**Product**
A recoil pull starter for 32 to 36 cc two-stroke engines in 1/5 scale model cars. It replaces a hard-pulling starter that tires hobby drivers. Sold on new engines and as a spare.

**Volume and cost**
- 50,000 a year
- Making cost: at most €5, with mounting screws

**Fits the engine**
- Four M4 bosses on a 67 mm square, threads 12 mm deep. Their faces stand 6.5 mm proud of the fan shroud's edge plane.
- A 3 mm high register, 87.5 mm across bowed sides.
- Two opposite flywheel pawls, 8 mm wide, from 5 mm outboard to 3 mm inboard of the edge plane. Their noses reach in to 11.5 mm radius and push at about 12.4 mm.
- Clear space for the starter's drive: 6 mm inboard of the edge plane.
- Cranking is anticlockwise, seen from the engine. The pawls drag 0.015 N m in reverse.

**Use**
- At least 3 crank turns in one pull, no longer than 850 mm.
- 150 N, the hardest pull expected, must carry the engine over compression: 3.0 N m at the crank. One pawl may carry it all.
- Soft pull: at compression, the force should climb gradually to full cranking force over at least 60 mm of handle travel.
- The rope returns by itself, with at least 2 N at the handle all the way home.
- Grip at least 70 mm wide, for gloved fingers.
- 5,000 pulls.

**Size and mass**
- At most 35 mm deep outboard of the edge plane.
- Handle at rest: at most 85 mm out from the crank axis, measured square to its side of the engine.
- At most 170 g with mounting screws.

**Surroundings**
- Cooling air enters through the starter: at least 1,800 mm² of openings, none passing a 7 mm stone.
- Up to 80 °C, with dust, water, fuel and oil.

The designer's answer:

**What the hand and the engine ask**

The engine needs 3.0 N m and the hand gives 150 N, so the rope must act at 20 mm radius before any losses. I allow 0.13 N m for the return spring and 0.3 N m for the bearings with one pawl pushing. That raises the radius to 3.43 / 150 = 22.9 mm. A drum of 22.3 mm radius puts the centre of a 3 mm rope at 23.8 mm.

The same pull on a second layer of rope, at 26.4 mm, gives 150 × 26.4 = 4.0 N m. That is the highest torque in the drive. On one pawl at 12.4 mm radius it becomes 320 N sideways, and this load sizes the pivot.

**Fitting the drive into 35 mm**

The pawls fix the height of the driving teeth, so every extra layer of mechanism pushes the outer face further out. Two choices keep the depth down.

- *Rope in two layers.* The groove is 9.4 mm wide and holds three turns, with nearly two more on top, 746 mm in all. One layer would need five turns and a groove about 6 mm wider, making the starter 37 mm deep.
- *Soft-pull spring inside the reel.* The coil stands in a recess in the reel, with its upper half inside the toothed cam. Stacked on the reel's face it would start 11 mm higher and make the starter 42 mm deep.

The return spring lies in a well under the reel. The finished depth from rim to outer face is 31 mm.

**How soft the pull can be**

A coil spring couples reel and cam: 2 mm wire, 19 mm mean diameter, 8 turns. Its rate is E·d⁴/(64·D·N) = 206,000 × 16 / (64 × 19 × 8) = 339 N mm a radian. Half a turn would give about 1.05 N m and 32 × 1,050 / (π × 8) = 1,340 MPa in the wire. I estimate a life of the order of 10,000 such twists. A pull can bring three or four, so the wire might last only about 3,000 pulls.

At 145 degrees, or 60 mm of pull, a dog under the cam therefore meets a box in the reel and drives the cam directly. The coil then gives about 0.85 N m and stores about 1.1 J, and its wire has 1,080 MPa. If life rises only with the fifth power of a falling stress, this brings 10,000 × (1,340 / 1,080)⁵ = 29,000 twists, against 20,000 in 5,000 pulls. At that twist the coil has shrunk to 16.1 mm inside and still clears its guide bosses.

A spring that carried the full 3.0 N m at the same twist would need 3 mm wire, stressed to 1,130 MPa, and 12 turns, some 41 mm tall. The depth limit rules it out, so the spring softens only the first 28% of the cranking torque.

**Bringing the rope home**

The return spring is steel strip, 0.35 × 5 mm and 2.2 m long, with a rate of about 10.5 N mm a turn. At rest it is wound 8 turns from free, 3.25 of them put on at assembly. That gives 84 N mm, or 3.2 N at the outer rope layer.

The rope runs out after 4.8 turns, with the spiral at 22.8 turns. It would be solid on the hub at about 24. The rope's knot therefore ends the stroke, and the spring is never pulled solid.

Even with its preload let down, the strip is 4.75 turns from free and could leap out of an open well when the reel is lifted. A steel cover, 0.3 mm thick and held by four screws, therefore closes the well and is open only for the hub. The spring lies on ribs just 0.6 mm high, which makes room for the cover under the reel. A cassette would need more depth, and each millimetre would lengthen the post and add 5% to the bending at its root.

**A pivot that survives one pawl**

The cam turns above the housing's post, on an 8 mm steel sleeve. With 320 N acting 9.2 mm above the post, the sleeve has 2,940 N mm / 40.6 mm³ = 72 MPa. That is little for steel, but too much for a plastic pin loaded again and again.

The sleeve stands 4 mm deep in the post, on the head of a brass M5 insert. The centre screw clamps steel on brass, so no plastic creeps and reel and cam keep 0.4 mm of end float.

The post is 13.5 mm thick at its foot. With pawl and rope pulling in line, it has about 8,700 N mm / 221 mm³ = 39 MPa before the notch effect. A 3 mm root radius and a 4.5 mm floor spread this load.

**Air, stones and the mould**

The housing's walls slope in at 42 degrees. Mould steel from the two halves can then meet in the slots and form them without slides. In upright walls, every slotted side would need a slide of its own.

Three walls have seven slots and the rope's side has four. They are 5.5 mm wide, growing to just under 6 mm with draft, and give about 25 × 5.5 × 17 = 2,300 mm².

**Materials and processes at 50,000 a year**

This volume pays for a mould for each plastic piece.

- *Housing:* PPA, a polyamide for hot places, with 50% glass. With one pawl bearing, I estimate nearly 80 MPa locally at the post's root. Glass-filled PA6 may stand this rarely, not at every start at 80 °C. By typical values this PPA keeps about 150 MPa there, and I allow 60% of it, 90 MPa, for 5,000 starts. A die-cast aluminium housing would weigh some 60% more for the same shape and need machining, against both the mass and cost limits.
- *Handle:* glass-filled PA6, which stands fuel and heat.
- *Reel:* unfilled PA6, with no glass to rub the rope. Two slides form the groove and the knot's tunnel.
- *Cam:* the same PPA. One pawl brings the tooth roots to some 65 MPa, which is around the yield of acetal. Its four windows let the mould halves meet, so it needs no slides.
- *Springs:* wire and strip formed on coilers, stress relieved and blackened.
- *Sleeve:* cold headed, nitrocarburised and oxidised black, as the cam's glass would scour zinc or soft steel. It is greased: dry, the cam could take 242 N × 4 mm × 0.35 = 0.34 N m at full cranking torque, more than all the bearings are allowed.
- *Spring cover:* stamped from sheet steel and zinc plated.
- *Eyelet:* drawn brass, nickel plated. It keeps the rope from sawing into the outlet.
- *Bought:* rope, insert, screws and washers.

**A handle that parks close**

The stem ends in a collar that seats in a 15 mm socket sunk into the sloping wall. This is the stop of the return. The grip is about 80 mm wide and 13 mm thick, and its back stands about 73 mm from the crank axis.

**Putting it together**

1. Press the hot insert into the post. Set the eyelet and flare its outer end.
2. Let the return spring out of its keeper into the greased well, and screw the cover over it.
3. Knot the rope in the reel and wind it on. Lower the reel with the spring's inner hook under its sight hole, and turn it until the hub takes the hook.
4. Add damper, cam and greased sleeve. Tighten the centre screw to 2.5 N m with thread locker.
5. Lead the rope through eyelet and handle, and knot it.
6. Lay the rope in the notch of the reel's rim and wind on 3.25 turns.

**Check against the brief**

| Target | Verdict |
|---|---|
| Engine fit | Met for the 67 mm hole square, the screws (16 − 3.2 − 1.2 − 0.5 = 11.1 mm into 12 mm threads) and the drive, which ends at most 5.2 mm inboard, with the end float taken up. Not shown for the register: the lip has 0.1 mm a side over it and the ledge no gap above it, so both need clearance for moulding tolerance and warp |
| 3 turns within 850 mm | Met: 3.85 turns at 700 mm, after 0.25 lost to pick-up and 0.4 to the damper; rope ends at 746 mm |
| 3.0 N m from 150 N | To be tested: about 3.1 N m left on the inner layer with one pawl, before friction at the eyelet. The rope bends some 17 degrees there, and a friction coefficient of about 0.14 uses up the margin; above that, the outlet must point more along the rope or the drum must grow |
| Gradual rise over 60 mm | Missed: 60 to 67 mm of travel, but the rise ends at 0.85 N m and the rest comes as a step |
| 2 N return | To be tested: (84 − 15) / 26.4 = 2.6 N at rest, before bearing and rope friction |
| Grip 70 mm | Met: about 80 mm; the room for gloved fingers between grip and housing has still to be tried |
| 5,000 pulls | To be tested: by estimate the damper wire lasts 29,000 twists of the 20,000 needed, and post and cam see 80 and 65 MPa of the 90 allowed with one pawl at every start; the return strip reaches 6 × 134 / (5 × 0.35²) = 1,310 MPa in a full pull, and its life must still be worked out |
| Depth 35 mm | Met: 31 mm |
| Handle 85 mm from axis | Met: about 73 mm |
| Mass 170 g | Not yet shown: about 165 g by volume leaves only 5 g; to be weighed |
| 1,800 mm² of air, no 7 mm stone | Met: about 2,300 mm², slots under 6 mm |
| Heat, fuel, dust, water | To be tested: nothing is sealed; post, sleeve and spiral are greased |
| €5 | Not costed: pieces, moulds and assembly must be priced before release; served by slots without slides, a moulded housing and no spring cassette; PPA, the spring's cover and its screws add cost |

Three weak spots remain.

- The damper wire is still highly stressed, and its 29,000 twists are an estimate. Its life at 1,080 MPa must be tested, and so must the 60 mm, which play at the wire's ends can shorten.
- With one pawl bearing, the post's root has little in hand: nearly 80 MPa against 90. Post and cam must be tested for 5,000 such starts at 80 °C, the cam also at the seams where its melt meets, and for wear on the sleeve.
- Lifting the reel frees the inner end of the return spring, so its preload must still be let down first. The strip's inner turn lies close to the cover's opening. That the cover holds the strip in, even when the reel is pulled out still wound, must be tested.

**Not yet proven for 5,000 safe pulls**

The tests of all three hold up the release, and so do the points still open in the table. The buyer must also say whether a pull softened only up to 0.85 N m will do, or whether the starter may be about 54 mm deep and over 170 g for a full-torque spring. At 1,130 MPa this is some 41 mm tall, and its 12 turns of 3 mm wire weigh 30 g more than the present coil. The post, 23 mm longer and bent nearly twice as hard, would have to give way to a steel pivot. The model that follows has neither this spring nor this pivot.

design.py (build123d, millimetres) builds the pieces and their assembly, and ends with product, the parts list, where each made piece names the folder of its shop programs. Its other words: bodies: what moves as one, the first standing still; joins: how the copies of a body hold; joints: a tree, each at 0 in the pose drawn; flexible: thin and springy; stops: copies that meet at the end of a range; couples: gears, screws, belts and cables; springs: their two ends; cables: drawn only; order: each copy with the way it comes from, and how far; show: about six seconds of the product at work; stands: false if it is held, hung or bolted down; mounted: what a wall, door or bench holds; set: formed after fitting; comes_out: pulls right out; beside: lies by the product; part_of: the larger machine; in_place: wound, tied or threaded where it sits; yearly: how many are made in a year; spec: the ratings, loads, sizes and flows of such a product.

FILE: design.py
"""Easy-start recoil pull starter for a 32 to 36 cc engine, lying engine side up."""
from functools import cache
from itertools import pairwise
from math import atan, copysign, cos, degrees, hypot, pi, radians, sin, tan

from build123d import *


# Housing, reel, cam, damper and rope share one origin: the axis, on the housing's outer face.
DRAFT, FINE_DRAFT, WALL, ROOT_R = 1, 0.6, 2, 0.5
PLAY, CAM_PLAY, END_FLOAT = 0.3, 0.2, 0.4  # on the diameter of running fits; of the cam on its sleeve; of reel and cam under its flange

# Housing
HOLE_PITCH, HOLE_D = 67, 4.5  # the engine's mounting face: four M4 on a square
HALF_WIDTH, SIDE_R, RIM_Z = 45.5, 156, 31  # bowed sides
SIDE_CENTRE = SIDE_R - HALF_WIDTH
CORNER_R = SIDE_R - hypot(HOLE_PITCH / 2, HOLE_PITCH / 2 + SIDE_CENTRE)  # about the holes
SLOPE, KNEE_Z, KNEE_R = 42, 23.7, 2.5  # the walls lean in from the knee
FLOOR_Z, FLOOR_T = 7.5, 2.5
DOME_R, DOME_FLAT_R, DOME_EDGE_Z = 31.6, 20, 2.4  # the outer face is raised over the rewind spring's well
LIP, LEDGE, LEDGE_Z = 1.6, 1, 28
PANEL_LENGTH, PANEL_T, CORNER_T = 55, 2.3, 1.7  # the vent panels are thicker than the corners
VENTS, VENT_PITCH, VENT_W, VENT_Z, VENT_INSET = 7, 7.5, 5.5, 26.4, 13
PAD_R, PAD_Z, PAD_T = 6.4, 24.5, 3.2
SCOOP_R = 4.6  # room for washer and key under each pad
RING_R, RING_T, RING_Z = 29.2, 1.9, 21
RING_GAP, RING_LEAD = (-58, -6), -72  # the ring wall is open between these angles, and eased from the third, to pass the rope
RIB_T, RIB_START, RIB_CORNER, RIB_Y, RAMP_X = 1.4, -84, (27.4, -25.9), -4, (7, 12.5)  # the ribs round the outlet
PILLARS = ((31.4, RING_GAP[0], 3.6, LEDGE_Z), (30.9, RING_GAP[1], 2.4, LEDGE_Z), (30.9, RIB_START, 2.4, RING_Z),
           (31, -62, 1.8, RING_Z))  # radius, angle, diameter, top; the last fills the slit between ring wall and rib
WELL_R, WELL_Z, WELL_TOP = 28, 4.5, 10.3  # holds the rewind spring, under a cover
BED_Z, BED_R, BED_RIBS = 5.1, 11.5, 12  # the spring lies on ribs
COVER_T, COVER_BOSS_R, COVER_HOLE = 0.3, 3, 2.4
COVER_AT = [Rot(0, 0, angle) * Pos(radius, 0) for radius, angle in ((33, 45), (30.8, 135), (30.8, 225), (30.8, 315))]  # its screws; the first clears the spring's outer hook
POST_D, POST_Z, POST_DRAFT, POST_ROOT_R = 13.5, 20.8, 1.5, 3  # its root and the thick floor take the bending when only one pawl bears
SPIGOT_L, SPIGOT_PLAY = 4, 0.05  # the sleeve stands in the post, on the insert's head
OUTLET_AT, OUTLET_ANGLE = (31.5, -18, 18), -8
OUTLET = Pos(OUTLET_AT) * Rot(0, 0, OUTLET_ANGLE)  # on the boss's face; x runs along the rope
BOSS_R, BOSS_EDGE, BOSS_BLEND, BOSS_END = 9.7, 2.5, 1.5, 3.5
SOCKET_R, SOCKET_L = 7.5, 11  # takes the handle's stem

# Reel
REEL_R, REEL_Z, FLANGE_T = 28.3, 23.5, 1.5
GROOVE_W, DRUM_R = 9.4, 22.3  # three turns wide and two layers deep
REEL_FLOOR_Z = REEL_Z - FLANGE_T - GROOVE_W
REEL_UNDER_Z = REEL_FLOOR_Z - FLANGE_T
RECESS_R, LAND_R, LAND_H = 17.5, 20.5, 0.3
NOTCH_ANGLE, NOTCH_W, NOTCH_R, NOTCH_MOUTH = -71, 1.8, 21.5, 3.2
DRUM_CORES, DRUM_CORE_ARC, DRUM_CORE_W = (102, 180, 258), 68, 1.7  # slots from below thin the drum
HUB_R, HUB_LEAD, HUB_FLARE, SIGHT_D = 10.5, 0.6, 2.4, 3  # the hub's lead-in opens the spring's eye, and a hole shows its hook
ARBOR_R, ARBOR_Z = 7.7, 21  # the bosses of reel and cam guide the damper, and meet at ARBOR_Z
LUG_T, LUG_H = 2, 3.5  # the damper's seat
BOX_R, BOX_ARC, BOX_TOP = 11, 100, 22.4  # a box in the recess shuts the knot in; its two ends stop the cam's dog
TUNNEL_X, TUNNEL_W, TUNNEL_H, TUNNEL_L = 16.1, 8, 7.8, 11  # runs through the box on a chord; its outer wall is part of the drum and bears the rope
ANCHOR_T, ROPE_HOLE = 3, 3.6  # the wall across the tunnel, on which the knot bears

# Cam
TEETH, TOOTH_R, TOOTH_ARC, TOOTH_LAND, TOOTH_TAIL = 4, 13.6, 45, 20, 0.9
CAM_ANGLE, CAM_Z, CAM_BORE_R = 133, 35, 11.2
CAM_FLANGE_R, CAM_FLANGE_Z, CAM_FLANGE_T = 17.1, 24.5, 1.8
CUP_R, CUP_EDGE, ROOF_EDGE, EDGE_R = 6.2, 1.5, 0.8, 0.4
JOURNAL_L, TOOTH_RIB = 6.1, 3.3  # the bearing on the sleeve; the roof's thickness behind each tooth
TIP_BOSS_D, TIP_BOSS_H, TIP_LEAD = 5, 0.8, 0.8
DAMPER_TWIST, DAMPER_BACK = 145, 10  # the dog's travel each way; at its end the dog drives, which spares the wire
DOG_ARC, DOG_T, DOG_H = 360 - BOX_ARC - DAMPER_TWIST - DAMPER_BACK, 2.6, 5.5
GATE_FLAT = 0.3  # keeps the gate's scar off the reel

WIRE_D, COIL_R, COIL_PITCH, LEG_BEND_R, TIP_LENGTH, DAMPER_ANGLE = 2, 9.5, 2.05, 2.5, 3.1, 121
COIL_TURNS, FOOT_LENGTH = 8, 4
COIL_Z, COIL_SLOPE = REEL_FLOOR_Z + WIRE_D / 2 + 0.1, COIL_PITCH / (2 * pi * COIL_R)
DAMPER = Rot(0, 0, DAMPER_ANGLE)
DAMPER_FOOT = DAMPER * Pos(COIL_R + LEG_BEND_R + FOOT_LENGTH, LEG_BEND_R, COIL_Z)
DAMPER_TIP = DAMPER * Pos(COIL_R, (LEG_BEND_R + TIP_LENGTH / 2) * COIL_SLOPE - LEG_BEND_R, CAM_Z)

STRIP_T, STRIP_W, SPIRAL_TURNS, WOUND_TURNS = 0.35, 5, 18, 8
SPIRAL_R, SPIRAL_INNER_R, SPIRAL_CROWD = WELL_R - 0.3, HUB_R + 0.25, 0.12  # the turns crowd toward the well's wall
SPIRAL_STEPS = [k / (2 * SPIRAL_TURNS - 1) for k in range(2 * SPIRAL_TURNS)] + [1]  # the last half turn lies on the hub
HALF_TURN_ENDS = [SPIRAL_R - (SPIRAL_R - SPIRAL_INNER_R) * u * (1 - SPIRAL_CROWD * (1 - u**4)) for u in SPIRAL_STEPS]
HALF_TURN_RADII = [(a + b) / 2 for a, b in pairwise(HALF_TURN_ENDS)]
HOOK_R, HOOK_LEG, HOOK_GAP, HOOK_SLOT, HOOK_BOSS_R = 1.2, 1.5, 1.1, 4.4, 4  # both ends are annealed and turned right back
HOOK_PIN_D, HOOK_SEAT = 2 * HOOK_R - STRIP_T - PLAY, 0.1  # each nose stands toward its hook's crown
SPIRAL = Rot(0, 0, 45)  # both hooks lie toward a corner
OUTER_HOOK = SPIRAL * Pos(SPIRAL_R + HOOK_R, -HOOK_SEAT) * Rot(0, 0, 180)
INNER_HOOK = SPIRAL * Pos(SPIRAL_INNER_R - HOOK_R, HOOK_SEAT)

# Pivot sleeve and rope eyelet
SLEEVE_FLANGE_D, SLEEVE_FLANGE_T, SLEEVE_Z = 11, 1, POST_Z - SPIGOT_L
SLEEVE_D, SLEEVE_BORE, SLEEVE_L = 8, 5.3, ARBOR_Z + JOURNAL_L + END_FLOAT - SLEEVE_Z
EYELET_D, EYELET_T, EYELET_BEND_R = 6.2, 0.4, 0.8
EYELET_GRIP, EYELET_RECESS_D = 2.7, 8.4  # its outer end is flared in a recess, where the handle can't strike it

# Rope
ROPE_D, ROPE_PITCH, ROPE_Z, KNOT_D = 3, 3.05, REEL_FLOOR_Z + GROOVE_W / 2, 7.6
FIRST_LAYER = DRUM_R + ROPE_D / 2
LAST_LAYER, ROPE_LEAVES = FIRST_LAYER + ROPE_PITCH * sin(radians(60)), -75  # the outer layer lies in the hollows of the first
STROKE, REEL_TURNS = 700, 4.5  # 0.3 turn of rope is then left on the drum, and it runs out before the spiral is solid
DEGREES_A_MM = 360 * REEL_TURNS / STROKE

# Handle, in the outlet's frame. Each pair: a point on the parting line, and its mate on the flat face
HANDLE_T = 13
COLLAR_T, COLLAR_LEAD, STEM_X = 3.5, 1.5, BOSS_END + 2  # a round collar ends the stem and leads it into the socket
LONG_FRONT = [((STEM_X, 4.2), (STEM_X, 2.9)), ((12, 4.3), (12, 3)), ((20.5, 4.6), (22, 3.2)), ((25, 6.8), (30, 3.8)), ((26, 12), (35.5, 7.5)),
              ((24.8, 19), (36.8, 15)), ((22.6, 28), (33, 26)), ((20, 38), (28, 36.5)), ((17.5, 47.5), (22.5, 44))]
LONG_BACK = [((24, 47.5), (24.2, 44.5)), ((30.7, 36.8), (30.3, 36.2)), ((35.2, 27.5), (34.7, 27.2)), ((38.7, 18.2), (38.2, 18)), ((41.1, 8), (40.6, 8.2))]
BACK_SCOOP = [LONG_BACK[-1], ((38.7, 0), (38.2, 0)), ((42.2, -8.3), (41.7, -8.5))]
SHORT_BACK = [BACK_SCOOP[-1], ((40.4, -18.7), (40, -18.5)), ((35.8, -27.3), (35.4, -27)), ((29.8, -32.7), (29.8, -32.2))]
SHORT_FRONT = [((24.3, -30.8), (28.2, -31.5)), ((26.2, -26.5), (33.6, -25.6)), ((27, -22), (37.3, -20)), ((27, -16), (38.5, -13)), ((26, -11), (36, -7.5)),
               ((23.8, -6.8), (30, -3.8)), ((20, -4.6), (22, -3.2)), ((12, -4.3), (12, -3)), ((STEM_X, -4.2), (STEM_X, -2.9))]
PAD_SEAMS = [[(22, 9.5), (26, 7.5), (30, 5.7), (33.5, 7.2), (35.6, 11), (35.5, 15.5), (32, 26), (27, 36.5), (24.5, 40.3), (22, 42.3), (16, 42.7)],
             [(22.5, -11), (26, -8.5), (30, -5.8), (34, -7.3), (36.8, -10.8), (37.4, -15), (36, -20), (33.3, -24.5), (30.3, -27.5), (28, -28), (22.5, -26.8)]]
SEAM_W, SEAM_DEPTH = 0.9, 0.7  # a groove runs round each finger pad
ROPE_BORE, KNOT_POCKET_D, KNOT_POCKET_X = 4, 8.4, 28
CORE_OUTS = ((9, 29.5), (17.5, 28.5), (25.5, 26.5), (33.5, 24.5), (41.5, 22), (-9.5, 30), (-17.5, 30.5), (-25.5, 30))  # y and floor of the pockets in the back
CORE_OUT_W, CORE_OUT_H, CORE_OUT_DRAFT, CORE_END = 5.4, 5.6, 3, 45

LOOSE_SCREWS = (((-58.4, 35.8), -38), ((-58.7, 20.2), -34), ((-56.3, 4.3), -33), ((-55.7, -16.2), -36))
M4, M5 = (4, 16, 7, 3), (5, 20, 8.5, 4)  # ISO 4762: thread, length, head, key
COVER_SCREW = (1.8, 4.5, 3.8, 1.3)  # thread-forming, 2.2 x 4.5, drawn at the root of its thread
INSERT_D, INSERT_L, INSERT_HEAD_D, INSERT_HEAD_T = 6.6, 9.5, 7.8, 1  # headed M5 heat-set insert, at the root of its knurl
SPRING_WASHER, FLAT_WASHER = (4.1, 7, 1.2), (4.3, 8, 0.5)  # DIN 7980 and ISO 7092: bore, outside, thickness
SPRING_WASHER_AT = 2 * SPRING_WASHER[2]  # from the head
FLAT_WASHER_AT = SPRING_WASHER_AT + FLAT_WASHER[2]

UP = (Align.CENTER, Align.CENTER, Align.MIN)


def polar(r, angle):
    return r * cos(radians(angle)), r * sin(radians(angle))


def lean(height, angle=DRAFT):
    return height * tan(radians(angle))


def bowed_square(inset=0.0):
    """The rim's outline, or one parallel to it."""
    with BuildSketch() as square:
        Rectangle(SIDE_R, SIDE_R)
        for side in range(4):
            with Locations(polar(SIDE_CENTRE, 90 * side)):
                Circle(SIDE_R - inset, mode=Mode.INTERSECT)
        if inset < CORNER_R:
            fillet(square.vertices(), CORNER_R - inset)
    return square.sketch


def dish(band_wall=0.0, slope_wall=0.0, floor_z=FLOOR_Z - FLOOR_T):
    """An upright band over four sloping sides: the housing's outside, or the room inside these walls."""
    foot_r = SIDE_R - lean(KNEE_Z - floor_z, SLOPE) - slope_wall / cos(radians(SLOPE))
    with BuildPart() as body:
        with BuildSketch(Plane.XY.offset(RIM_Z)):
            add(bowed_square(band_wall))
        extrude(amount=floor_z - RIM_Z, taper=DRAFT)
        for side in range(4):
            with Locations(Rot(0, 0, 90 * side) * Pos(0, SIDE_CENTRE, floor_z)):
                Cone(foot_r, foot_r + lean(RIM_Z + 1, SLOPE), RIM_Z + 1, rotation=(0, 0, 90), align=UP, mode=Mode.INTERSECT)
    return body.part


def corner_slots(radius):
    """Four slots that run outward from the mounting holes."""
    with BuildSketch() as slots:
        with PolarLocations(hypot(HOLE_PITCH, HOLE_PITCH) / 2 + radius, 4, 45):
            SlotCenterToCenter(2 * radius, 2 * radius)
    return slots.sketch


def sector(inside, outside, start, arc):
    with BuildSketch() as shape:
        with BuildLine():
            arcs = [CenterArc((0, 0), radius, start, arc) for radius in (inside, outside)]
            for end in (0, 1):
                Line(arcs[0] @ end, arcs[1] @ end)
        make_face()
    return shape.sketch


def hook_room(length):
    """Room for a hook of the rewind spring, round a nose at the origin: its crown lies toward +y, and its leg on the -x side."""
    with BuildSketch() as room:
        with Locations((-HOOK_PIN_D / 2 - HOOK_GAP, 0)):
            Rectangle(HOOK_SLOT, length, align=(Align.MIN, Align.MIN))
            Rectangle(HOOK_GAP, HOOK_LEG + PLAY, align=(Align.MIN, Align.MAX))
        Circle(HOOK_PIN_D / 2, mode=Mode.SUBTRACT)
    return room.sketch


def ring_wall():
    """Keeps the rope on the reel. It is solid here: the well is sunk into it."""
    with BuildPart() as ring:
        with BuildSketch(Plane.XY.offset(FLOOR_Z)):
            Circle(RING_R + RING_T)
        extrude(amount=RING_Z - FLOOR_Z, taper=DRAFT)
        with BuildSketch(Plane.XY.offset(FLOOR_Z)), Locations(OUTER_HOOK):  # boss round the spring's outer hook, and a slot over it
            Circle(HOOK_BOSS_R)
        extrude(amount=WELL_TOP - FLOOR_Z, taper=DRAFT)
        with BuildSketch(Plane.XY.offset(FLOOR_Z)), Locations(*COVER_AT):  # bosses for the cover's screws
            Circle(COVER_BOSS_R)
        extrude(amount=WELL_TOP - FLOOR_Z, taper=DRAFT)
        with BuildSketch(Plane.XY.offset(WELL_TOP)):
            with Locations(OUTER_HOOK, *COVER_AT[1:]):  # the first screw shares the hook's slot
                Rectangle(2 * HOOK_BOSS_R, HOOK_SLOT + 2 * PLAY)
            Polygon(polar(RING_R, RING_LEAD), polar(RING_R + RING_T / 2, RING_GAP[0]), *(polar(HALF_WIDTH, angle) for angle in RING_GAP),
                    polar(WELL_R, RING_GAP[1]), align=None)
        extrude(amount=RING_Z, taper=-FINE_DRAFT, mode=Mode.SUBTRACT)
    return ring.part


def well():
    """The room round the post: for the rewind spring below, and for the reel above."""
    root = (POST_D / 2, WELL_Z)
    with BuildPart() as room:
        with BuildSketch(Plane.XZ) as section:
            Polygon(root, (WELL_R - lean(WELL_TOP - WELL_Z, FINE_DRAFT), WELL_Z), (WELL_R, WELL_TOP), (RING_R, WELL_TOP),
                    (RING_R + lean(RING_Z - WELL_TOP), RING_Z), (0, RING_Z), (0, POST_Z), (POST_D / 2 - lean(POST_Z - WELL_Z, POST_DRAFT), POST_Z), align=None)
            fillet(section.vertices().sort_by_distance((*root, 0))[0], POST_ROOT_R)
            fillet(section.vertices().group_by(Axis.Y)[0].sort_by(Axis.X)[-1], ROOT_R)
        revolve(axis=Axis.Z)
        with BuildSketch(Plane.XY.offset(BED_Z)), PolarLocations(BED_R, BED_RIBS, 180 / BED_RIBS):
            Rectangle(RING_R - BED_R, WALL, align=(Align.MIN, Align.CENTER))
        extrude(amount=-BED_Z, taper=-DRAFT, mode=Mode.SUBTRACT)
        with BuildSketch(Plane.XY.offset(BED_Z)), Locations(OUTER_HOOK):
            add(hook_room(HOOK_SLOT / 2))
        extrude(amount=WELL_TOP - BED_Z, taper=-FINE_DRAFT)
    return room.part


def outlet_ribs():
    with BuildPart() as ribs:
        with BuildSketch(Plane.XY.offset(LEDGE_Z)):
            with BuildLine():
                Polyline(polar(RING_R + RING_T - RIB_T / 2, RIB_START), RIB_CORNER, (RIB_CORNER[0], -HALF_WIDTH))
                offset(amount=RIB_T / 2, kind=Kind.INTERSECTION)
            make_face()
            with Locations((RING_R + RING_T, RIB_Y)):
                Rectangle(HALF_WIDTH - RING_R, RIB_T, align=(Align.MIN, Align.CENTER))
        extrude(amount=-LEDGE_Z, taper=-FINE_DRAFT)
        with BuildSketch(Plane.XZ):
            Polygon((0, RING_Z), (RAMP_X[0], RING_Z), (RAMP_X[1], LEDGE_Z), (0, LEDGE_Z), align=None)
        extrude(amount=HALF_WIDTH, mode=Mode.SUBTRACT)
        for radius, angle, diameter, top in PILLARS:
            with BuildSketch(Plane.XY.offset(top)), Locations(polar(radius, angle)):
                Circle(diameter / 2)
            extrude(amount=-top, taper=-FINE_DRAFT)
    return ribs.part


def outlet_boss():
    """Round on top, with sides that run down to the wall, and a face that leans for draft."""
    shoulder, foot = polar(BOSS_R, 2 * DRAFT), (BOSS_R + lean(RIM_Z / 2, 2 * DRAFT), -RIM_Z / 2)
    with BuildPart() as boss:
        with BuildSketch(Plane.YZ):
            with BuildLine():
                ThreePointArc(shoulder, (0, BOSS_R), (-shoulder[0], shoulder[1]))
                Polyline(shoulder, foot, (-foot[0], foot[1]), (-shoulder[0], shoulder[1]))
            make_face()
        extrude(amount=2 * BOSS_R, dir=(1, 0, 0))
        fillet(boss.faces().sort_by(Axis.X)[0].edges().sort_by(Axis.Z)[1:], BOSS_EDGE)
    return OUTLET * Rot(0, FINE_DRAFT, 0) * boss.part


def outlet_core():
    """The handle's socket, and the eyelet's recess and hole."""
    with BuildPart() as core:
        with BuildSketch(Plane.YZ.offset(BOSS_END)):
            Circle(SOCKET_R)
        extrude(amount=SOCKET_L, taper=-DRAFT)
        with BuildSketch(Plane.YZ.offset(BOSS_END)):
            Circle(EYELET_RECESS_D / 2)
        extrude(amount=EYELET_GRIP - BOSS_END)
        with BuildSketch(Plane.YZ.offset(EYELET_GRIP)):
            Circle(EYELET_D / 2 + 0.1)
        extrude(amount=-EYELET_GRIP - 0.2)
        fillet(core.edges(Select.LAST).group_by(Axis.X)[-1].sort_by(SortBy.LENGTH)[0], EYELET_BEND_R)
    return OUTLET * core.part


@cache
def housing_room():
    """The hollow of the housing, round all that stands in it."""
    with BuildPart() as room:
        add(dish(LIP, CORNER_T, FLOOR_Z))
        with BuildSketch(Plane.XY.offset(LEDGE_Z)):
            Rectangle(PANEL_LENGTH, SIDE_R)
            Rectangle(SIDE_R, PANEL_LENGTH)
        extrude(amount=-LEDGE_Z, taper=-FINE_DRAFT, mode=Mode.SUBTRACT)
        with BuildPart() as panels:  # the outlet's boss is blended into its panel
            add(dish(LIP + LEDGE, PANEL_T, FLOOR_Z))
            add(outlet_boss(), mode=Mode.SUBTRACT)
            fillet(panels.edges(Select.NEW), BOSS_BLEND)
        with BuildSketch(Plane.XY.offset(PAD_Z)):
            add(corner_slots(PAD_R))
        extrude(amount=-PAD_Z, taper=-DRAFT, mode=Mode.SUBTRACT)
        add(ring_wall(), mode=Mode.SUBTRACT)
        add(well())
        for feature in (outlet_ribs(), outlet_boss()):
            add(feature, mode=Mode.SUBTRACT)
    return room.part

def housing_outside():
    """The housing's outer form, with the scoops, holes and vents that are sunk into it."""
    with BuildPart() as housing:
        add(dish())
        fillet([edge for edge in housing.edges() if edge.bounding_box().max.Z < PAD_Z], KNEE_R)
        with BuildSketch(Plane.XZ) as dome:
            Polygon((0, 0), (DOME_FLAT_R, 0), (DOME_R, DOME_EDGE_Z), (DOME_R + lean(WELL_TOP), WELL_TOP), (0, WELL_TOP), align=None)
            fillet(dome.vertices().sort_by_distance((DOME_R, DOME_EDGE_Z, 0))[0], KNEE_R)
        revolve(axis=Axis.Z)
        with BuildSketch(Plane.XY.offset(PAD_Z - PAD_T)):
            add(corner_slots(SCOOP_R))
        extrude(amount=-PAD_Z, taper=-DRAFT, mode=Mode.SUBTRACT)
        with Locations((0, 0, PAD_Z)), GridLocations(HOLE_PITCH, HOLE_PITCH, 2, 2):
            Hole(HOLE_D / 2, PAD_T)
        with BuildSketch(Plane.XY.offset(VENT_Z)):
            for side in range(4):
                for k in range(VENTS // 2 if side == 0 else 0, VENTS):  # the outlet takes the place of three
                    with Locations(Rot(0, 0, 90 * side) * Pos(HALF_WIDTH + 1, (k - VENTS // 2) * VENT_PITCH)):
                        Rectangle(HALF_WIDTH / 2, VENT_W, align=(Align.MAX, Align.CENTER))
            add(bowed_square(VENT_INSET), mode=Mode.SUBTRACT)
        extrude(amount=-VENT_Z, taper=-FINE_DRAFT, mode=Mode.SUBTRACT)
    return housing.part


def post_hole():
    """A seat for the sleeve, and the insert's hole, which goes on to the floor and cores the root."""
    with BuildPart() as hole:
        with BuildSketch(Plane.XY.offset(SLEEVE_Z - INSERT_HEAD_T)):
            Circle((SLEEVE_D + SPIGOT_PLAY) / 2)
        extrude(amount=SPIGOT_L + INSERT_HEAD_T, taper=-FINE_DRAFT)
        with BuildSketch(Plane.XY.offset(SLEEVE_Z)):
            Circle(INSERT_D / 2)
        extrude(amount=FLOOR_T - SLEEVE_Z, taper=FINE_DRAFT)
        fillet(hole.edges().sort_by(Axis.Z)[0], 2 * ROOT_R)
    return hole.part


def make_housing():
    with BuildPart() as housing:
        add(housing_outside())
        add(housing_room(), mode=Mode.SUBTRACT)
        add(outlet_core(), mode=Mode.SUBTRACT)
        add(post_hole(), mode=Mode.SUBTRACT)
        with Locations(*[place * Pos(0, 0, WELL_TOP) for place in COVER_AT]):
            Hole(COVER_SCREW[0] / 2, COVER_SCREW[1] - COVER_T + 0.1)
    return housing.part

def reel_blank():
    bore, land_z, groove_z = (POST_D + PLAY) / 2, REEL_Z + LAND_H, REEL_Z - FLANGE_T
    groove_draft = lean(REEL_R - DRUM_R, FINE_DRAFT)
    with BuildPart() as reel:
        with BuildSketch(Plane.XZ) as section:
            Polygon((bore, WELL_Z), (HUB_R - HUB_LEAD, WELL_Z), (HUB_R - lean(REEL_UNDER_Z - WELL_Z - 2 * HUB_LEAD), WELL_Z + 2 * HUB_LEAD), (HUB_R, REEL_UNDER_Z), (REEL_R, REEL_UNDER_Z),
                    (REEL_R, REEL_FLOOR_Z - groove_draft), (DRUM_R, REEL_FLOOR_Z), (DRUM_R, groove_z), (REEL_R, groove_z + groove_draft),
                    (REEL_R, REEL_Z), (LAND_R, REEL_Z), (LAND_R - 2 * LAND_H, land_z), (RECESS_R, land_z),
                    (RECESS_R - lean(land_z - REEL_FLOOR_Z), REEL_FLOOR_Z), (ARBOR_R + lean(ARBOR_Z - REEL_FLOOR_Z, FINE_DRAFT), REEL_FLOOR_Z),
                    (ARBOR_R, ARBOR_Z), (bore - lean(ARBOR_Z - WELL_Z, POST_DRAFT), ARBOR_Z), align=None)
            fillet([v for v in section.vertices() if REEL_UNDER_Z + ROOT_R < v.Y < REEL_Z - ROOT_R and v.Y != ARBOR_Z], ROOT_R)
            chamfer(section.vertices().group_by(Axis.Y)[0].sort_by(Axis.X)[0], HUB_FLARE)
        revolve(axis=Axis.Z)
    return reel.part


def knot_tunnel():
    """Open to the groove at both ends: the knot is drawn into one, and the rope leaves the other toward the drum's tangent."""
    with BuildPart() as tunnel:
        with BuildSketch(Plane.XZ.offset(ANCHOR_T / 2)), Locations((TUNNEL_X, ROPE_Z)):
            RectangleRounded(TUNNEL_W, TUNNEL_H, 2 * ROOT_R)
        extrude(amount=DRUM_R, taper=-FINE_DRAFT)
        with BuildSketch(Plane.XZ.offset(TUNNEL_L / 2)), Locations((DRUM_R, ROPE_Z)):  # blunts the end of its outer wall
            RectangleRounded(TUNNEL_W, TUNNEL_H, 2 * ROOT_R)
        extrude(amount=DRUM_R, taper=-FINE_DRAFT)
        mirror(about=Plane.XZ)
        with Locations((TUNNEL_X, 0, ROPE_Z)):
            Cylinder(ROPE_HOLE / 2, ANCHOR_T, rotation=(90, 0, 0))
    return tunnel.part


def make_reel():
    with BuildPart() as reel:
        add(reel_blank())
        with BuildSketch(Plane.XY.offset(BOX_TOP)):
            add(sector(BOX_R, LAND_R, -BOX_ARC / 2, BOX_ARC))
        extrude(amount=REEL_FLOOR_Z - BOX_TOP, taper=-FINE_DRAFT)
        add(knot_tunnel(), mode=Mode.SUBTRACT)
        with BuildSketch(Plane.XY.offset(REEL_UNDER_Z)):
            for angle in DRUM_CORES:
                SlotArc(Edge.make_circle((RECESS_R + DRUM_R) / 2, start_angle=angle - DRUM_CORE_ARC / 2, end_angle=angle + DRUM_CORE_ARC / 2), DRUM_CORE_W)
        extrude(amount=FLANGE_T + GROOVE_W, taper=FINE_DRAFT, mode=Mode.SUBTRACT)
        with BuildSketch(Plane.XY.offset(REEL_Z)), Locations(Rot(0, 0, NOTCH_ANGLE)):  # holds the rope while the preload is wound on
            with Locations((NOTCH_R, 0)):
                Rectangle(REEL_R, NOTCH_W, align=(Align.MIN, Align.CENTER))
            with Locations((REEL_R, 0)):
                Circle(NOTCH_MOUTH / 2)
        extrude(amount=-WALL, mode=Mode.SUBTRACT)
        with BuildSketch(Plane.XY.offset(REEL_UNDER_Z)), Locations(INNER_HOOK):
            add(hook_room(HUB_R))
        extrude(amount=-REEL_UNDER_Z, taper=-FINE_DRAFT, mode=Mode.SUBTRACT)
        with Locations(INNER_HOOK * Pos(0, SIGHT_D, REEL_FLOOR_Z + ROOT_R)):
            Hole(SIGHT_D / 2, FLANGE_T + ROOT_R)
        with BuildSketch(Plane.XY.offset(REEL_FLOOR_Z)):  # two lugs, between which the damper's foot can slide radially
            with Locations(DAMPER * Pos(COIL_R + LEG_BEND_R, LEG_BEND_R)), GridLocations(0, WIRE_D + LUG_T + PLAY, 1, 2):
                Rectangle(RECESS_R - COIL_R - LEG_BEND_R, LUG_T, align=(Align.MIN, Align.CENTER))
        extrude(amount=LUG_H, taper=DRAFT)
    return reel.part


def cam_hollow():
    """The room for the damper. It is as wide as the roof, so that core and cavity meet in the windows."""
    with BuildPart() as hollow:
        with BuildSketch(Plane.XY.offset(CAM_Z - WALL)):
            Circle(CAM_BORE_R)
        extrude(amount=CAM_FLANGE_Z - CAM_FLANGE_T - CAM_Z + WALL, taper=-DRAFT)
    return hollow.part


def make_cam():
    roof_z, tail, tip_hole = CAM_Z - WALL, polar(CAM_BORE_R + TOOTH_TAIL, -TOOTH_ARC), (WIRE_D + PLAY) / 2
    with BuildPart() as cam:
        with BuildSketch(Plane.XY.offset(CAM_FLANGE_Z)):
            Circle(CAM_FLANGE_R)
            with Locations((0, CAM_FLANGE_R - GATE_FLAT)):
                Rectangle(CAM_FLANGE_R, WALL, align=(Align.CENTER, Align.MIN), mode=Mode.SUBTRACT)
        extrude(amount=-CAM_FLANGE_T)
        with BuildSketch(Plane.XY.offset(CAM_FLANGE_Z - CAM_FLANGE_T)):  # the dog
            add(sector(CAM_FLANGE_R - DOG_T, CAM_FLANGE_R, BOX_ARC / 2 + DAMPER_TWIST, DOG_ARC))
        extrude(amount=-DOG_H, taper=FINE_DRAFT)
        with BuildSketch(mode=Mode.PRIVATE) as tooth:  # a steep front that drives the pawl, and a round back that it rides over
            with BuildLine():
                land = CenterArc((0, 0), TOOTH_R, 0, -TOOTH_LAND)
                TangentArc(land @ 1, tail, tangent=land % 1)
                Polyline(tail, polar(ARBOR_R, -TOOTH_ARC), (ARBOR_R, 0), land @ 0)
            make_face()
            fillet(tooth.vertices().sort_by(Axis.X)[-1], ROOT_R)
        with BuildSketch(Plane.XY.offset(CAM_Z)), PolarLocations(0, TEETH, CAM_ANGLE):
            add(tooth.sketch)
        extrude(amount=CAM_FLANGE_Z - CAM_Z, taper=-DRAFT)
        fillet([e for e in cam.edges() if abs(e.center().Z - CAM_FLANGE_Z) < 0.01], ROOT_R)
        fillet(cam.edges().group_by(Axis.Z)[-1], EDGE_R)
        add(cam_hollow(), mode=Mode.SUBTRACT)
        with BuildPart():  # ribs tie the teeth to the boss; the damper's tip goes up into one, through a countersink
            with BuildSketch(Plane.XY.offset(roof_z)), PolarLocations(0, TEETH, CAM_ANGLE):
                add(tooth.sketch)
            extrude(amount=WALL - TOOTH_RIB, taper=DRAFT)
            with Locations(DAMPER_TIP * Pos(0, 0, -TOOTH_RIB)):
                Cone(tip_hole + TIP_LEAD, tip_hole, TIP_LEAD, align=UP, mode=Mode.SUBTRACT)
        with BuildPart() as roof:
            with BuildSketch(Plane.XY.offset(roof_z)):
                Circle(CAM_BORE_R)
            extrude(amount=WALL, taper=DRAFT)
            fillet(roof.edges().sort_by(Axis.Z)[-1], ROOF_EDGE)
        with BuildSketch(Plane.XY.offset(ARBOR_Z)):
            Circle(ARBOR_R)
        extrude(amount=roof_z - ARBOR_Z, taper=-FINE_DRAFT)
        with BuildSketch(Plane.XY.offset(CAM_Z)):
            Circle(CUP_R)
        extrude(amount=ARBOR_Z + JOURNAL_L - CAM_Z, taper=DRAFT, mode=Mode.SUBTRACT)
        fillet([e for e in cam.edges().group_by(Axis.Z)[-1].filter_by(GeomType.CIRCLE) if abs(e.radius - CUP_R) < 0.01], CUP_EDGE)
        Hole((SLEEVE_D + CAM_PLAY) / 2)
        with BuildSketch(DAMPER_TIP * Pos(0, 0, -ROOT_R)):
            Circle(TIP_BOSS_D / 2)
        extrude(amount=ROOT_R + TIP_BOSS_H, taper=DRAFT)
        fillet(cam.faces().sort_by(Axis.Z)[-1].edges(), ROOT_R)
        with Locations(DAMPER_TIP * Pos(0, 0, TIP_BOSS_H)):
            Hole(tip_hole, TOOTH_RIB + TIP_BOSS_H)
    return cam.part


def make_damper_spring():
    """A radial foot for the reel, the coil in half turns, and an axial tip for the cam."""
    half_turn = Helix(COIL_PITCH, COIL_PITCH / 2, COIL_R, (0, 0, COIL_Z), lefthand=True).edge()
    coil = [Pos(0, 0, k * COIL_PITCH / 2) * Rot(0, 0, 180 * k) * half_turn for k in range(2 * COIL_TURNS)]
    start, back, end, onward = coil[0] @ 0, -(coil[0] % 0), coil[-1] @ 1, coil[-1] % 1
    outward = Vector(1, 0, 0)
    upward = onward.cross(outward)
    heel = TangentArc(start, start + (outward + back) * LEG_BEND_R, tangent=back)
    knee = TangentArc(end, end + (upward + onward) * LEG_BEND_R, tangent=onward)
    foot, tip = Line(heel @ 1 + outward * FOOT_LENGTH, heel @ 1), Line(knee @ 1, knee @ 1 + upward * TIP_LENGTH)
    with BuildPart() as spring:
        with BuildSketch(Plane(foot @ 0, x_dir=(0, 0, -1), z_dir=outward)):
            Circle(WIRE_D / 2)
        sweep(path=Wire([foot.edge(), heel.edge(), *coil, knee.edge(), tip.edge()]), is_frenet=True)
    return spring.part


def make_rewind_spring():
    with BuildPart() as spring:
        with BuildLine() as path:
            first = run = Line((SPIRAL_R + 2 * HOOK_R, HOOK_LEG), (SPIRAL_R + 2 * HOOK_R, 0))
            for radius, angle in [(HOOK_R, -180), *((r, 180) for r in HALF_TURN_RADII), (HOOK_R, 180)]:
                run = JernArc(run @ 1, run % 1, radius, angle)
            Line(run @ 1, run @ 1 + (run % 1) * HOOK_LEG)
        with BuildSketch(Plane(first @ 0, x_dir=(1, 0, 0), z_dir=first % 0)):
            Rectangle(STRIP_T, STRIP_W, align=(Align.CENTER, Align.MIN))
        sweep(path=path.wire())
    return spring.part


def make_cover():
    """Keeps the rewind spring in its well when the reel is lifted, and is open only for the hub."""
    with BuildPart() as cover:
        with BuildSketch():
            Circle(RING_R - PLAY / 2)
            with Locations(*[place * Pos(HOOK_SLOT / 2, 0) for place in COVER_AT]):  # tabs, which reach out through the ring wall
                Rectangle(2 * HOOK_BOSS_R, HOOK_SLOT, align=(Align.MAX, Align.CENTER))
            Circle(HUB_R + PLAY, mode=Mode.SUBTRACT)
            with Locations(*COVER_AT):
                Circle(COVER_HOLE / 2, mode=Mode.SUBTRACT)
        extrude(amount=COVER_T)
    return cover.part


def make_sleeve():
    """The post takes its side load, and the screw clamps it on the insert, metal to metal. The cam stays free under its flange."""
    with BuildPart() as sleeve:
        Cylinder(SLEEVE_D / 2, SLEEVE_L, align=UP)
        with Locations((0, 0, SLEEVE_L)):
            Cylinder(SLEEVE_FLANGE_D / 2, SLEEVE_FLANGE_T, align=UP)
        Hole(SLEEVE_BORE / 2)
    return sleeve.part


def make_insert():
    with BuildPart() as insert:
        with BuildSketch():
            Circle(INSERT_D / 2)
        extrude(amount=-INSERT_L, taper=FINE_DRAFT)
        Cylinder(INSERT_HEAD_D / 2, INSERT_HEAD_T, rotation=(180, 0, 0), align=UP)
        Hole(M5[0] / 2)
    return insert.part


def plain_eyelet(length):
    """A domed rim stands on z = 0, and the shank points down."""
    with BuildPart() as eyelet:
        with BuildSketch(Plane.XZ):
            with Locations((EYELET_D / 2 + EYELET_BEND_R, 0)):
                Circle(EYELET_BEND_R + EYELET_T)
                Circle(EYELET_BEND_R, mode=Mode.SUBTRACT)
                Rectangle(EYELET_D, EYELET_D, align=(Align.CENTER, Align.MIN), mode=Mode.INTERSECT)
            with Locations((EYELET_D / 2, 0)):
                Rectangle(EYELET_T, length, align=(Align.MAX, Align.MAX))
        revolve(axis=Axis.Z)
    return eyelet.part


def make_eyelet():
    """As set: the flare holds it in the wall, and rounds the outer mouth for a slanting pull."""
    with BuildPart() as eyelet:
        with BuildSketch(Plane.XZ), Locations((EYELET_D / 2 + EYELET_BEND_R, EYELET_BEND_R - EYELET_GRIP)):
            Circle(EYELET_BEND_R + EYELET_T)
            Circle(EYELET_BEND_R, mode=Mode.SUBTRACT)
            Rectangle(EYELET_D, EYELET_D, align=(Align.MAX, Align.MAX), mode=Mode.INTERSECT)
        revolve(axis=Axis.Z)
        add(plain_eyelet(EYELET_GRIP - EYELET_BEND_R))
    return eyelet.part


@cache
def handle_body(thickness=HANDLE_T):
    """Seven levels, which roll from the parting line to the two flat faces."""
    runs = [LONG_FRONT, [LONG_FRONT[-1], LONG_BACK[0]], LONG_BACK, BACK_SCOOP, SHORT_BACK, [SHORT_BACK[-1], SHORT_FRONT[0]], SHORT_FRONT, [SHORT_FRONT[-1], LONG_FRONT[0]]]
    roll, levels = radians(72), []
    for k in range(-3, 4):
        z, inward = thickness / 2 * sin(roll * k / 3) / sin(roll), (1 - cos(roll * k / 3)) / (1 - cos(roll))
        curves = [[Vector(*mid, z) * (1 - inward) + Vector(*flat, z) * inward for mid, flat in run] for run in runs]
        levels.append(Wire([Edge.make_spline(points, parameters=list(range(len(points)))) for points in curves]))
    return Solid.make_loft(levels)


def handle_cores():
    """The rope's passage, the knot's pocket and the pockets that thin the arms, all open to the back."""
    with BuildPart() as cores:
        with BuildSketch(Plane.YZ.offset(KNOT_POCKET_X)):
            Circle(ROPE_BORE / 2)
        extrude(amount=BOSS_END - 1 - KNOT_POCKET_X, taper=FINE_DRAFT)
        with BuildSketch(Plane.YZ.offset(KNOT_POCKET_X)):
            Circle(KNOT_POCKET_D / 2)
        extrude(amount=CORE_END - KNOT_POCKET_X, taper=-DRAFT)
        for y, floor in CORE_OUTS:
            with BuildSketch(Plane.YZ.offset(floor)), Locations((y, 0)):
                RectangleRounded(CORE_OUT_W, CORE_OUT_H, WALL / 2)
            extrude(amount=CORE_END - floor, taper=-CORE_OUT_DRAFT)
    return cores.part


def pad_seam(points):
    """A band along a finger pad's outline, as far as it lies outside a slightly smaller handle."""
    line = Edge.make_spline(points)
    sides = [[line @ (k / 40) + (line % (k / 40)).rotate(Axis.Z, way) * SEAM_W / 2 for k in range(41)] for way in (90, -90)]
    with BuildPart() as seam:
        with BuildSketch():
            with BuildLine():
                for side, ends in zip(sides, (0, -1)):
                    Spline(side)
                    Line(sides[0][ends], sides[1][ends])
            make_face()
        extrude(amount=HANDLE_T, both=True)
        add(Pos(SEAM_DEPTH, -copysign(SEAM_DEPTH, points[0][1])) * handle_body(HANDLE_T - 2 * SEAM_DEPTH), mode=Mode.SUBTRACT)
    return seam.part


def handle_solid():
    with BuildPart() as handle:
        add(handle_body())
        for points in PAD_SEAMS:
            add(pad_seam(points), mode=Mode.SUBTRACT)
        with BuildSketch(), Locations((BOSS_END, 0)):
            collar_r = SOCKET_R - PLAY / 2
            Polygon((0, 0), (COLLAR_T, 0), (COLLAR_T - lean(collar_r), collar_r), (COLLAR_LEAD, collar_r),
                    (lean(collar_r, FINE_DRAFT), collar_r - COLLAR_LEAD), align=None)
        revolve(axis=Axis.X)
    return handle.part


def make_handle():
    with BuildPart() as handle:
        add(handle_solid())
        add(handle_cores(), mode=Mode.SUBTRACT)
    return handle.part

def make_rope():
    """What lies on the reel, with its knot in the tunnel."""
    knot_y = -ANCHOR_T / 2 - (KNOT_D**2 - ROPE_HOLE**2) ** 0.5 / 2
    with BuildPart() as rope:
        with BuildSketch(Plane.XZ):
            with Locations((FIRST_LAYER, ROPE_Z)):
                Rectangle(LAST_LAYER - FIRST_LAYER - ROPE_D / 4, 2 * ROPE_PITCH, align=(Align.MIN, Align.CENTER))
                with GridLocations(0, ROPE_PITCH, 1, 3):
                    Circle(ROPE_D / 2)
            with Locations((LAST_LAYER, ROPE_Z - ROPE_PITCH / 2)):
                Circle(ROPE_D / 2)
        revolve(axis=Axis.Z)
        with BuildSketch(Plane.XZ), Locations((LAST_LAYER, ROPE_Z + ROPE_PITCH / 2)):
            Circle(ROPE_D / 2)
        revolve(axis=Axis.Z, revolution_arc=360 + ROPE_LEAVES)
        with Locations(Pos(TUNNEL_X, knot_y, ROPE_Z) * Rot(-90, 0, 0)):
            Sphere(KNOT_D / 2)
            Cylinder(ROPE_D / 2 - 0.05, (FIRST_LAYER**2 - TUNNEL_X**2) ** 0.5 - knot_y, align=UP)
    return rope.part


def make_knot():
    """The stopper knot on the rope's outer end, which bears on the floor of the handle's pocket."""
    with BuildPart() as knot:
        Sphere(KNOT_D / 2)
    return knot.part


def make_cap_screw(thread, length, head, key):
    with BuildPart() as screw:
        Cylinder(head / 2, thread, align=UP)
        Cylinder(thread / 2, length, rotation=(180, 0, 0), align=UP)
        chamfer([screw.edges().sort_by(Axis.Z)[k] for k in (0, -1)], thread / 10)
        with BuildSketch(Plane.XY.offset(thread)):
            RegularPolygon(key / 2, 6, major_radius=False)
        extrude(amount=-0.55 * thread, mode=Mode.SUBTRACT)
    return screw.part


def make_washer(bore, outside, thickness):
    with BuildPart() as washer:
        Cylinder(outside / 2, thickness, align=UP)
        Hole(bore / 2)
    return washer.part


def make_spring_washer():
    """Not yet pressed flat: one end stands a thickness above the other."""
    bore, outside, thickness = SPRING_WASHER
    radius = (bore + outside) / 4
    turn = Helix(thickness, 0.95 * thickness, radius, (0, 0, thickness / 2))
    with BuildPart() as washer:
        with BuildSketch(Plane.XZ), Locations((radius, thickness / 2)):
            Rectangle((outside - bore) / 2, thickness)
        sweep(path=turn, is_frenet=True)
    return washer.part


def lying(tip, heading):
    thread, length = M4[:2]
    tilt = atan((FLAT_WASHER[1] - thread) / 2 / (length - thread / 10 - FLAT_WASHER_AT))
    height = thread / 2 * cos(tilt) - thread / 10 * sin(tilt)
    return Pos(*tip, height) * Rot(0, 0, heading) * Rot(0, degrees(tilt) - 90, 0) * Pos(0, 0, length)


def at(place):
    return [round(v, 3) for v in place.position]


KNOT = OUTLET * Pos(KNOT_POCKET_X + (KNOT_D**2 - ROPE_BORE**2) ** 0.5 / 2, 0)
TANGENT = Rot(0, 0, ROPE_LEAVES) * Pos(LAST_LAYER, 0, ROPE_Z + ROPE_PITCH / 2)
PAWL = Rot(0, 0, CAM_ANGLE) * Pos((TOOTH_R + CAM_BORE_R) / 2, 0, (CAM_Z + CAM_FLANGE_Z) / 2)  # on a tooth's front
HOOK_TIP = Pos(-HOOK_R, -HOOK_LEG, BED_Z + STRIP_W / 2)
PULL = [round(v, 5) for v in OUTLET.x_axis.direction]

if __name__ == "__main__":
    screws = [lying(*place) for place in LOOSE_SCREWS]
    cover_screw = make_cap_screw(*COVER_SCREW)
    screw, spring_washer, flat_washer = make_cap_screw(*M4), make_spring_washer(), make_washer(*FLAT_WASHER)
    assembly = Compound(children=[
        Location() * make_housing(),  # Housing-1
        OUTLET * Rot(0, -90, 0) * make_eyelet(),  # Eyelet-1
        Pos(0, 0, SLEEVE_Z) * make_insert(),  # Post insert-1
        SPIRAL * Pos(0, 0, BED_Z) * make_rewind_spring(),  # Rewind spring-1
        Pos(0, 0, WELL_TOP) * make_cover(),  # Spring cover-1
        *[place * Pos(0, 0, WELL_TOP + COVER_T) * cover_screw for place in COVER_AT],  # Cover screw
        Location() * make_reel(),  # Reel-1
        Location() * make_rope(),  # Rope-1
        DAMPER * make_damper_spring(),  # Damper spring-1
        Location() * make_cam(),  # Cam-1
        Pos(0, 0, SLEEVE_Z) * make_sleeve(),  # Pivot sleeve-1
        Pos(0, 0, SLEEVE_Z + SLEEVE_L + SLEEVE_FLANGE_T) * make_cap_screw(*M5),  # Centre screw-1
        OUTLET * make_handle(),  # Handle-1
        KNOT * make_knot(),  # Rope knot-1
        *[place * screw for place in screws],  # Mounting screw
        *[place * Pos(0, 0, -SPRING_WASHER_AT) * spring_washer for place in screws],  # Spring washer
        *[place * Pos(0, 0, -FLAT_WASHER_AT) * flat_washer for place in screws],  # Flat washer
    ])

FREE_PULL = 60  # until the piston comes up on compression
COVER_SCREWS = [f"Cover screw-{k + 1}" for k in range(len(COVER_AT))]
LOOSE = {name: [f"{name}-{k + 1}" for k in range(len(LOOSE_SCREWS))] for name in ("Mounting screw", "Spring washer", "Flat washer")}
product = {
    "name": "Easy-start recoil pull starter",
    "yearly": 50000,
    "stands": False,
    "mounted": ["Housing-1"],
    "part_of": "32 to 36 cc two-stroke engine",

    "pieces": {
        "Housing": {"folder": "housing", "material": "PA6T/6I-GF50", "finish": "black plastic"},
        "Reel": {"folder": "reel", "material": "PA6", "finish": "#e9e7d8 plastic"},
        "Cam": {"folder": "cam", "material": "PA6T/6I-GF50", "finish": "white plastic"},
        "Handle": {"folder": "handle", "material": "PA6-GF30", "finish": "black plastic"},
        "Damper spring": {"folder": "damper_spring", "material": "spring steel", "finish": "blackened steel"},
        "Rewind spring": {"folder": "rewind_spring", "material": "spring steel", "finish": "blackened steel", "flexible": True},
        "Spring cover": {"folder": "spring_cover", "material": "steel DC01", "finish": "zinc steel"},
        "Cover screw": {"bought": "thread-forming screw for plastics 2.2 x 4.5, head 3.8", "material": "steel", "finish": "zinc steel", "grams": 0.2},
        "Pivot sleeve": {"folder": "pivot_sleeve", "material": "cold-heading steel C10C, nitrocarburised", "finish": "blackened steel"},
        "Eyelet": {"folder": "eyelet", "material": "brass C260", "finish": "nickel", "set": True},
        "Rope": {"bought": "braided polyester starter rope 3 mm x 900", "material": "polyester cord", "finish": "#e6e2d6 fabric", "grams": 5},
        # The knot is the end of that same rope, and is not bought apart
        "Rope knot": {"bought": "knot in the end of the 3 mm starter rope", "material": "polyester cord", "finish": "#e6e2d6 fabric", "grams": 0.2},
        "Post insert": {"bought": "headed brass heat-set insert M5 x 9.5, knurl 7, head 7.8", "material": "brass", "finish": "brass", "grams": 1.4,
                        "threads": [{"male": False, "d": M5[0], "pitch": 0.8, "from": [0, 0, 0], "to": [0, 0, -INSERT_L]}]},
        "Centre screw": {"bought": "ISO4762 M5x20", "finish": "blackened steel"},
        "Mounting screw": {"bought": "ISO4762 M4x16", "finish": "blackened steel"},
        "Spring washer": {"bought": "split lock washer M4, 4.1 x 7 x 1.2 (DIN 7980), free height 2.4", "material": "spring steel", "finish": "blackened steel", "grams": 0.2},
        "Flat washer": {"bought": "plain washer M4, ISO 7092, 4.3 x 8 x 0.5", "material": "steel", "finish": "blackened steel", "grams": 0.2},
    },
    "bodies": {
        "housing": ["Housing-1"],
        "reel": ["Reel-1", "Rope-1"],
        "cam": ["Cam-1"],
        "handle": ["Handle-1", "Rope knot-1"],
    },
    "joins": [["Eyelet-1", "Housing-1", "stake"], ["Post insert-1", "Housing-1", "press"], ["Rope-1", "Reel-1", "linked"],
              *([copy, "Housing-1", "press"] for copy in COVER_SCREWS)],  # they form their own threads
    "joints": [
        # Once out of its socket the handle hangs on the rope alone and goes any way, and the reel's knot ends its stroke
        {"name": "pull", "type": "slide", "on": "housing", "moves": "handle", "at": at(OUTLET), "axis": PULL, "range": [0, STROKE], "comes_out": True},
        {"name": "reel", "type": "hinge", "on": "housing", "moves": "reel", "at": [0, 0, WELL_Z], "axis": [0, 0, 1]},
        # The cam lags until its dog meets the knot's box
        {"name": "damper", "type": "hinge", "on": "reel", "moves": "cam", "at": [0, 0, ARBOR_Z], "axis": [0, 0, -1], "range": [-DAMPER_BACK, DAMPER_TWIST]},
    ],
    "stops": [{"joint": "pull", "at": 0, "between": ["Handle-1", "Housing-1"]},
              *({"joint": "damper", "at": end, "between": ["Cam-1", "Reel-1"]} for end in (-DAMPER_BACK, DAMPER_TWIST))],
    # The reel turns 2.2 degrees a mm on the outer layer and 2.4 on the drum: this is the mean
    "couples": [{"follows": "reel", "drive": "pull", "ratio": DEGREES_A_MM, "cable": True}],
    "springs": [
        {"copy": "Rewind spring-1", "from": ["housing", at(OUTER_HOOK * HOOK_TIP)], "to": ["reel", at(INNER_HOOK * HOOK_TIP)]},
        {"copy": "Damper spring-1", "from": ["reel", at(DAMPER_FOOT)], "to": ["cam", at(DAMPER_TIP)]},
    ],
    "cables": [{"d": ROPE_D, "finish": "#e6e2d6 fabric", "through": [
        ["reel", at(TANGENT), [*TANGENT.y_axis.direction]],
        ["housing", at(TANGENT * Pos(0, ROPE_D)), [*TANGENT.y_axis.direction]],
        ["housing", at(OUTLET * Pos(0, EYELET_T + (ROPE_D - EYELET_D) / 2)), PULL],
        ["handle", at(OUTLET * Pos(BOSS_END, 0)), PULL],
        ["handle", at(KNOT), PULL]]}],
    "beside": [copy for copies in LOOSE.values() for copy in copies],
    "order": [
        {"put": ["Housing-1"]},
        {"put": ["Post insert-1"], "from": [0, 0, 1], "travel": 30},  # pressed in hot
        {"put": ["Eyelet-1"], "path": [[-6 * v for v in PULL], [0, 0, 30]]},
        {"put": ["Rewind spring-1"], "from": [0, 0, 1], "travel": 30},  # greased, like the post, and let out of a keeper; drawn as preloaded
        {"put": ["Spring cover-1"], "from": [0, 0, 1], "travel": 30},
        {"put": COVER_SCREWS, "from": [0, 0, 1], "travel": 30},
        {"group": "wound reel", "steps": [{"put": ["Reel-1"]}, {"put": ["Rope-1"], "in_place": "wound"}]},
        {"put": ["@wound reel"], "from": [0, 0, 1], "travel": 30},  # with the inner hook under the sight hole
        {"put": ["Damper spring-1"], "from": [0, 0, 1], "travel": 30},
        {"put": ["Cam-1"], "from": [0, 0, 1], "travel": 30},
        {"put": ["Pivot sleeve-1"], "from": [0, 0, 1], "travel": 30},  # greased
        {"put": ["Centre screw-1"], "from": [0, 0, 1], "travel": 30},  # 2.5 N m, with thread locker
        {"put": ["Handle-1"], "from": PULL, "travel": 40},
        # The rope is threaded out and knotted; then it is laid in the reel's notch and the preload is wound on
        {"put": ["Rope knot-1"], "in_place": "tied"},
        {"put": LOOSE["Mounting screw"], "from": [0, 0, 1], "travel": 20},
        *[{"put": [LOOSE[name][k]], "from": [round(-v, 5) for v in lying(*place).z_axis.direction], "travel": 20}
          for name in ("Spring washer", "Flat washer") for k, place in enumerate(LOOSE_SCREWS)],
    ],
    "spec": {
        "grams": 165,
        "mates": [["Housing-1", f"holes {HOLE_PITCH}"]],
        # The work is done by the cam, which turns with the reel once its dog has met the box
        "work": [{"drive": "pull", "by": "arm", "out": "reel", "travel": 360 * REEL_TURNS, "newtons": 3000}],
        "loads": [{"joint": "pull", "newtons": 150}, {"joint": "reel", "newton_metres": 3.6}, {"joint": "damper", "newton_metres": 3.6},
                  {"on": "Handle-1", "newtons": 150, "way": PULL},
                  {"on": "Cam-1", "newtons": 290, "way": [round(-v, 5) for v in PAWL.y_axis.direction], "at": at(PAWL)}],  # one pawl alone
    },
    "show": [
        {"move": {"pull": FREE_PULL}, "seconds": 1},
        {"move": {"pull": FREE_PULL + DAMPER_TWIST / DEGREES_A_MM, "damper": DAMPER_TWIST}, "seconds": 1},  # compression holds the cam
        {"move": {"pull": STROKE / 2, "damper": 0}, "seconds": 1.5},
        {"move": {"pull": 0}, "seconds": 2.5},
    ],
}
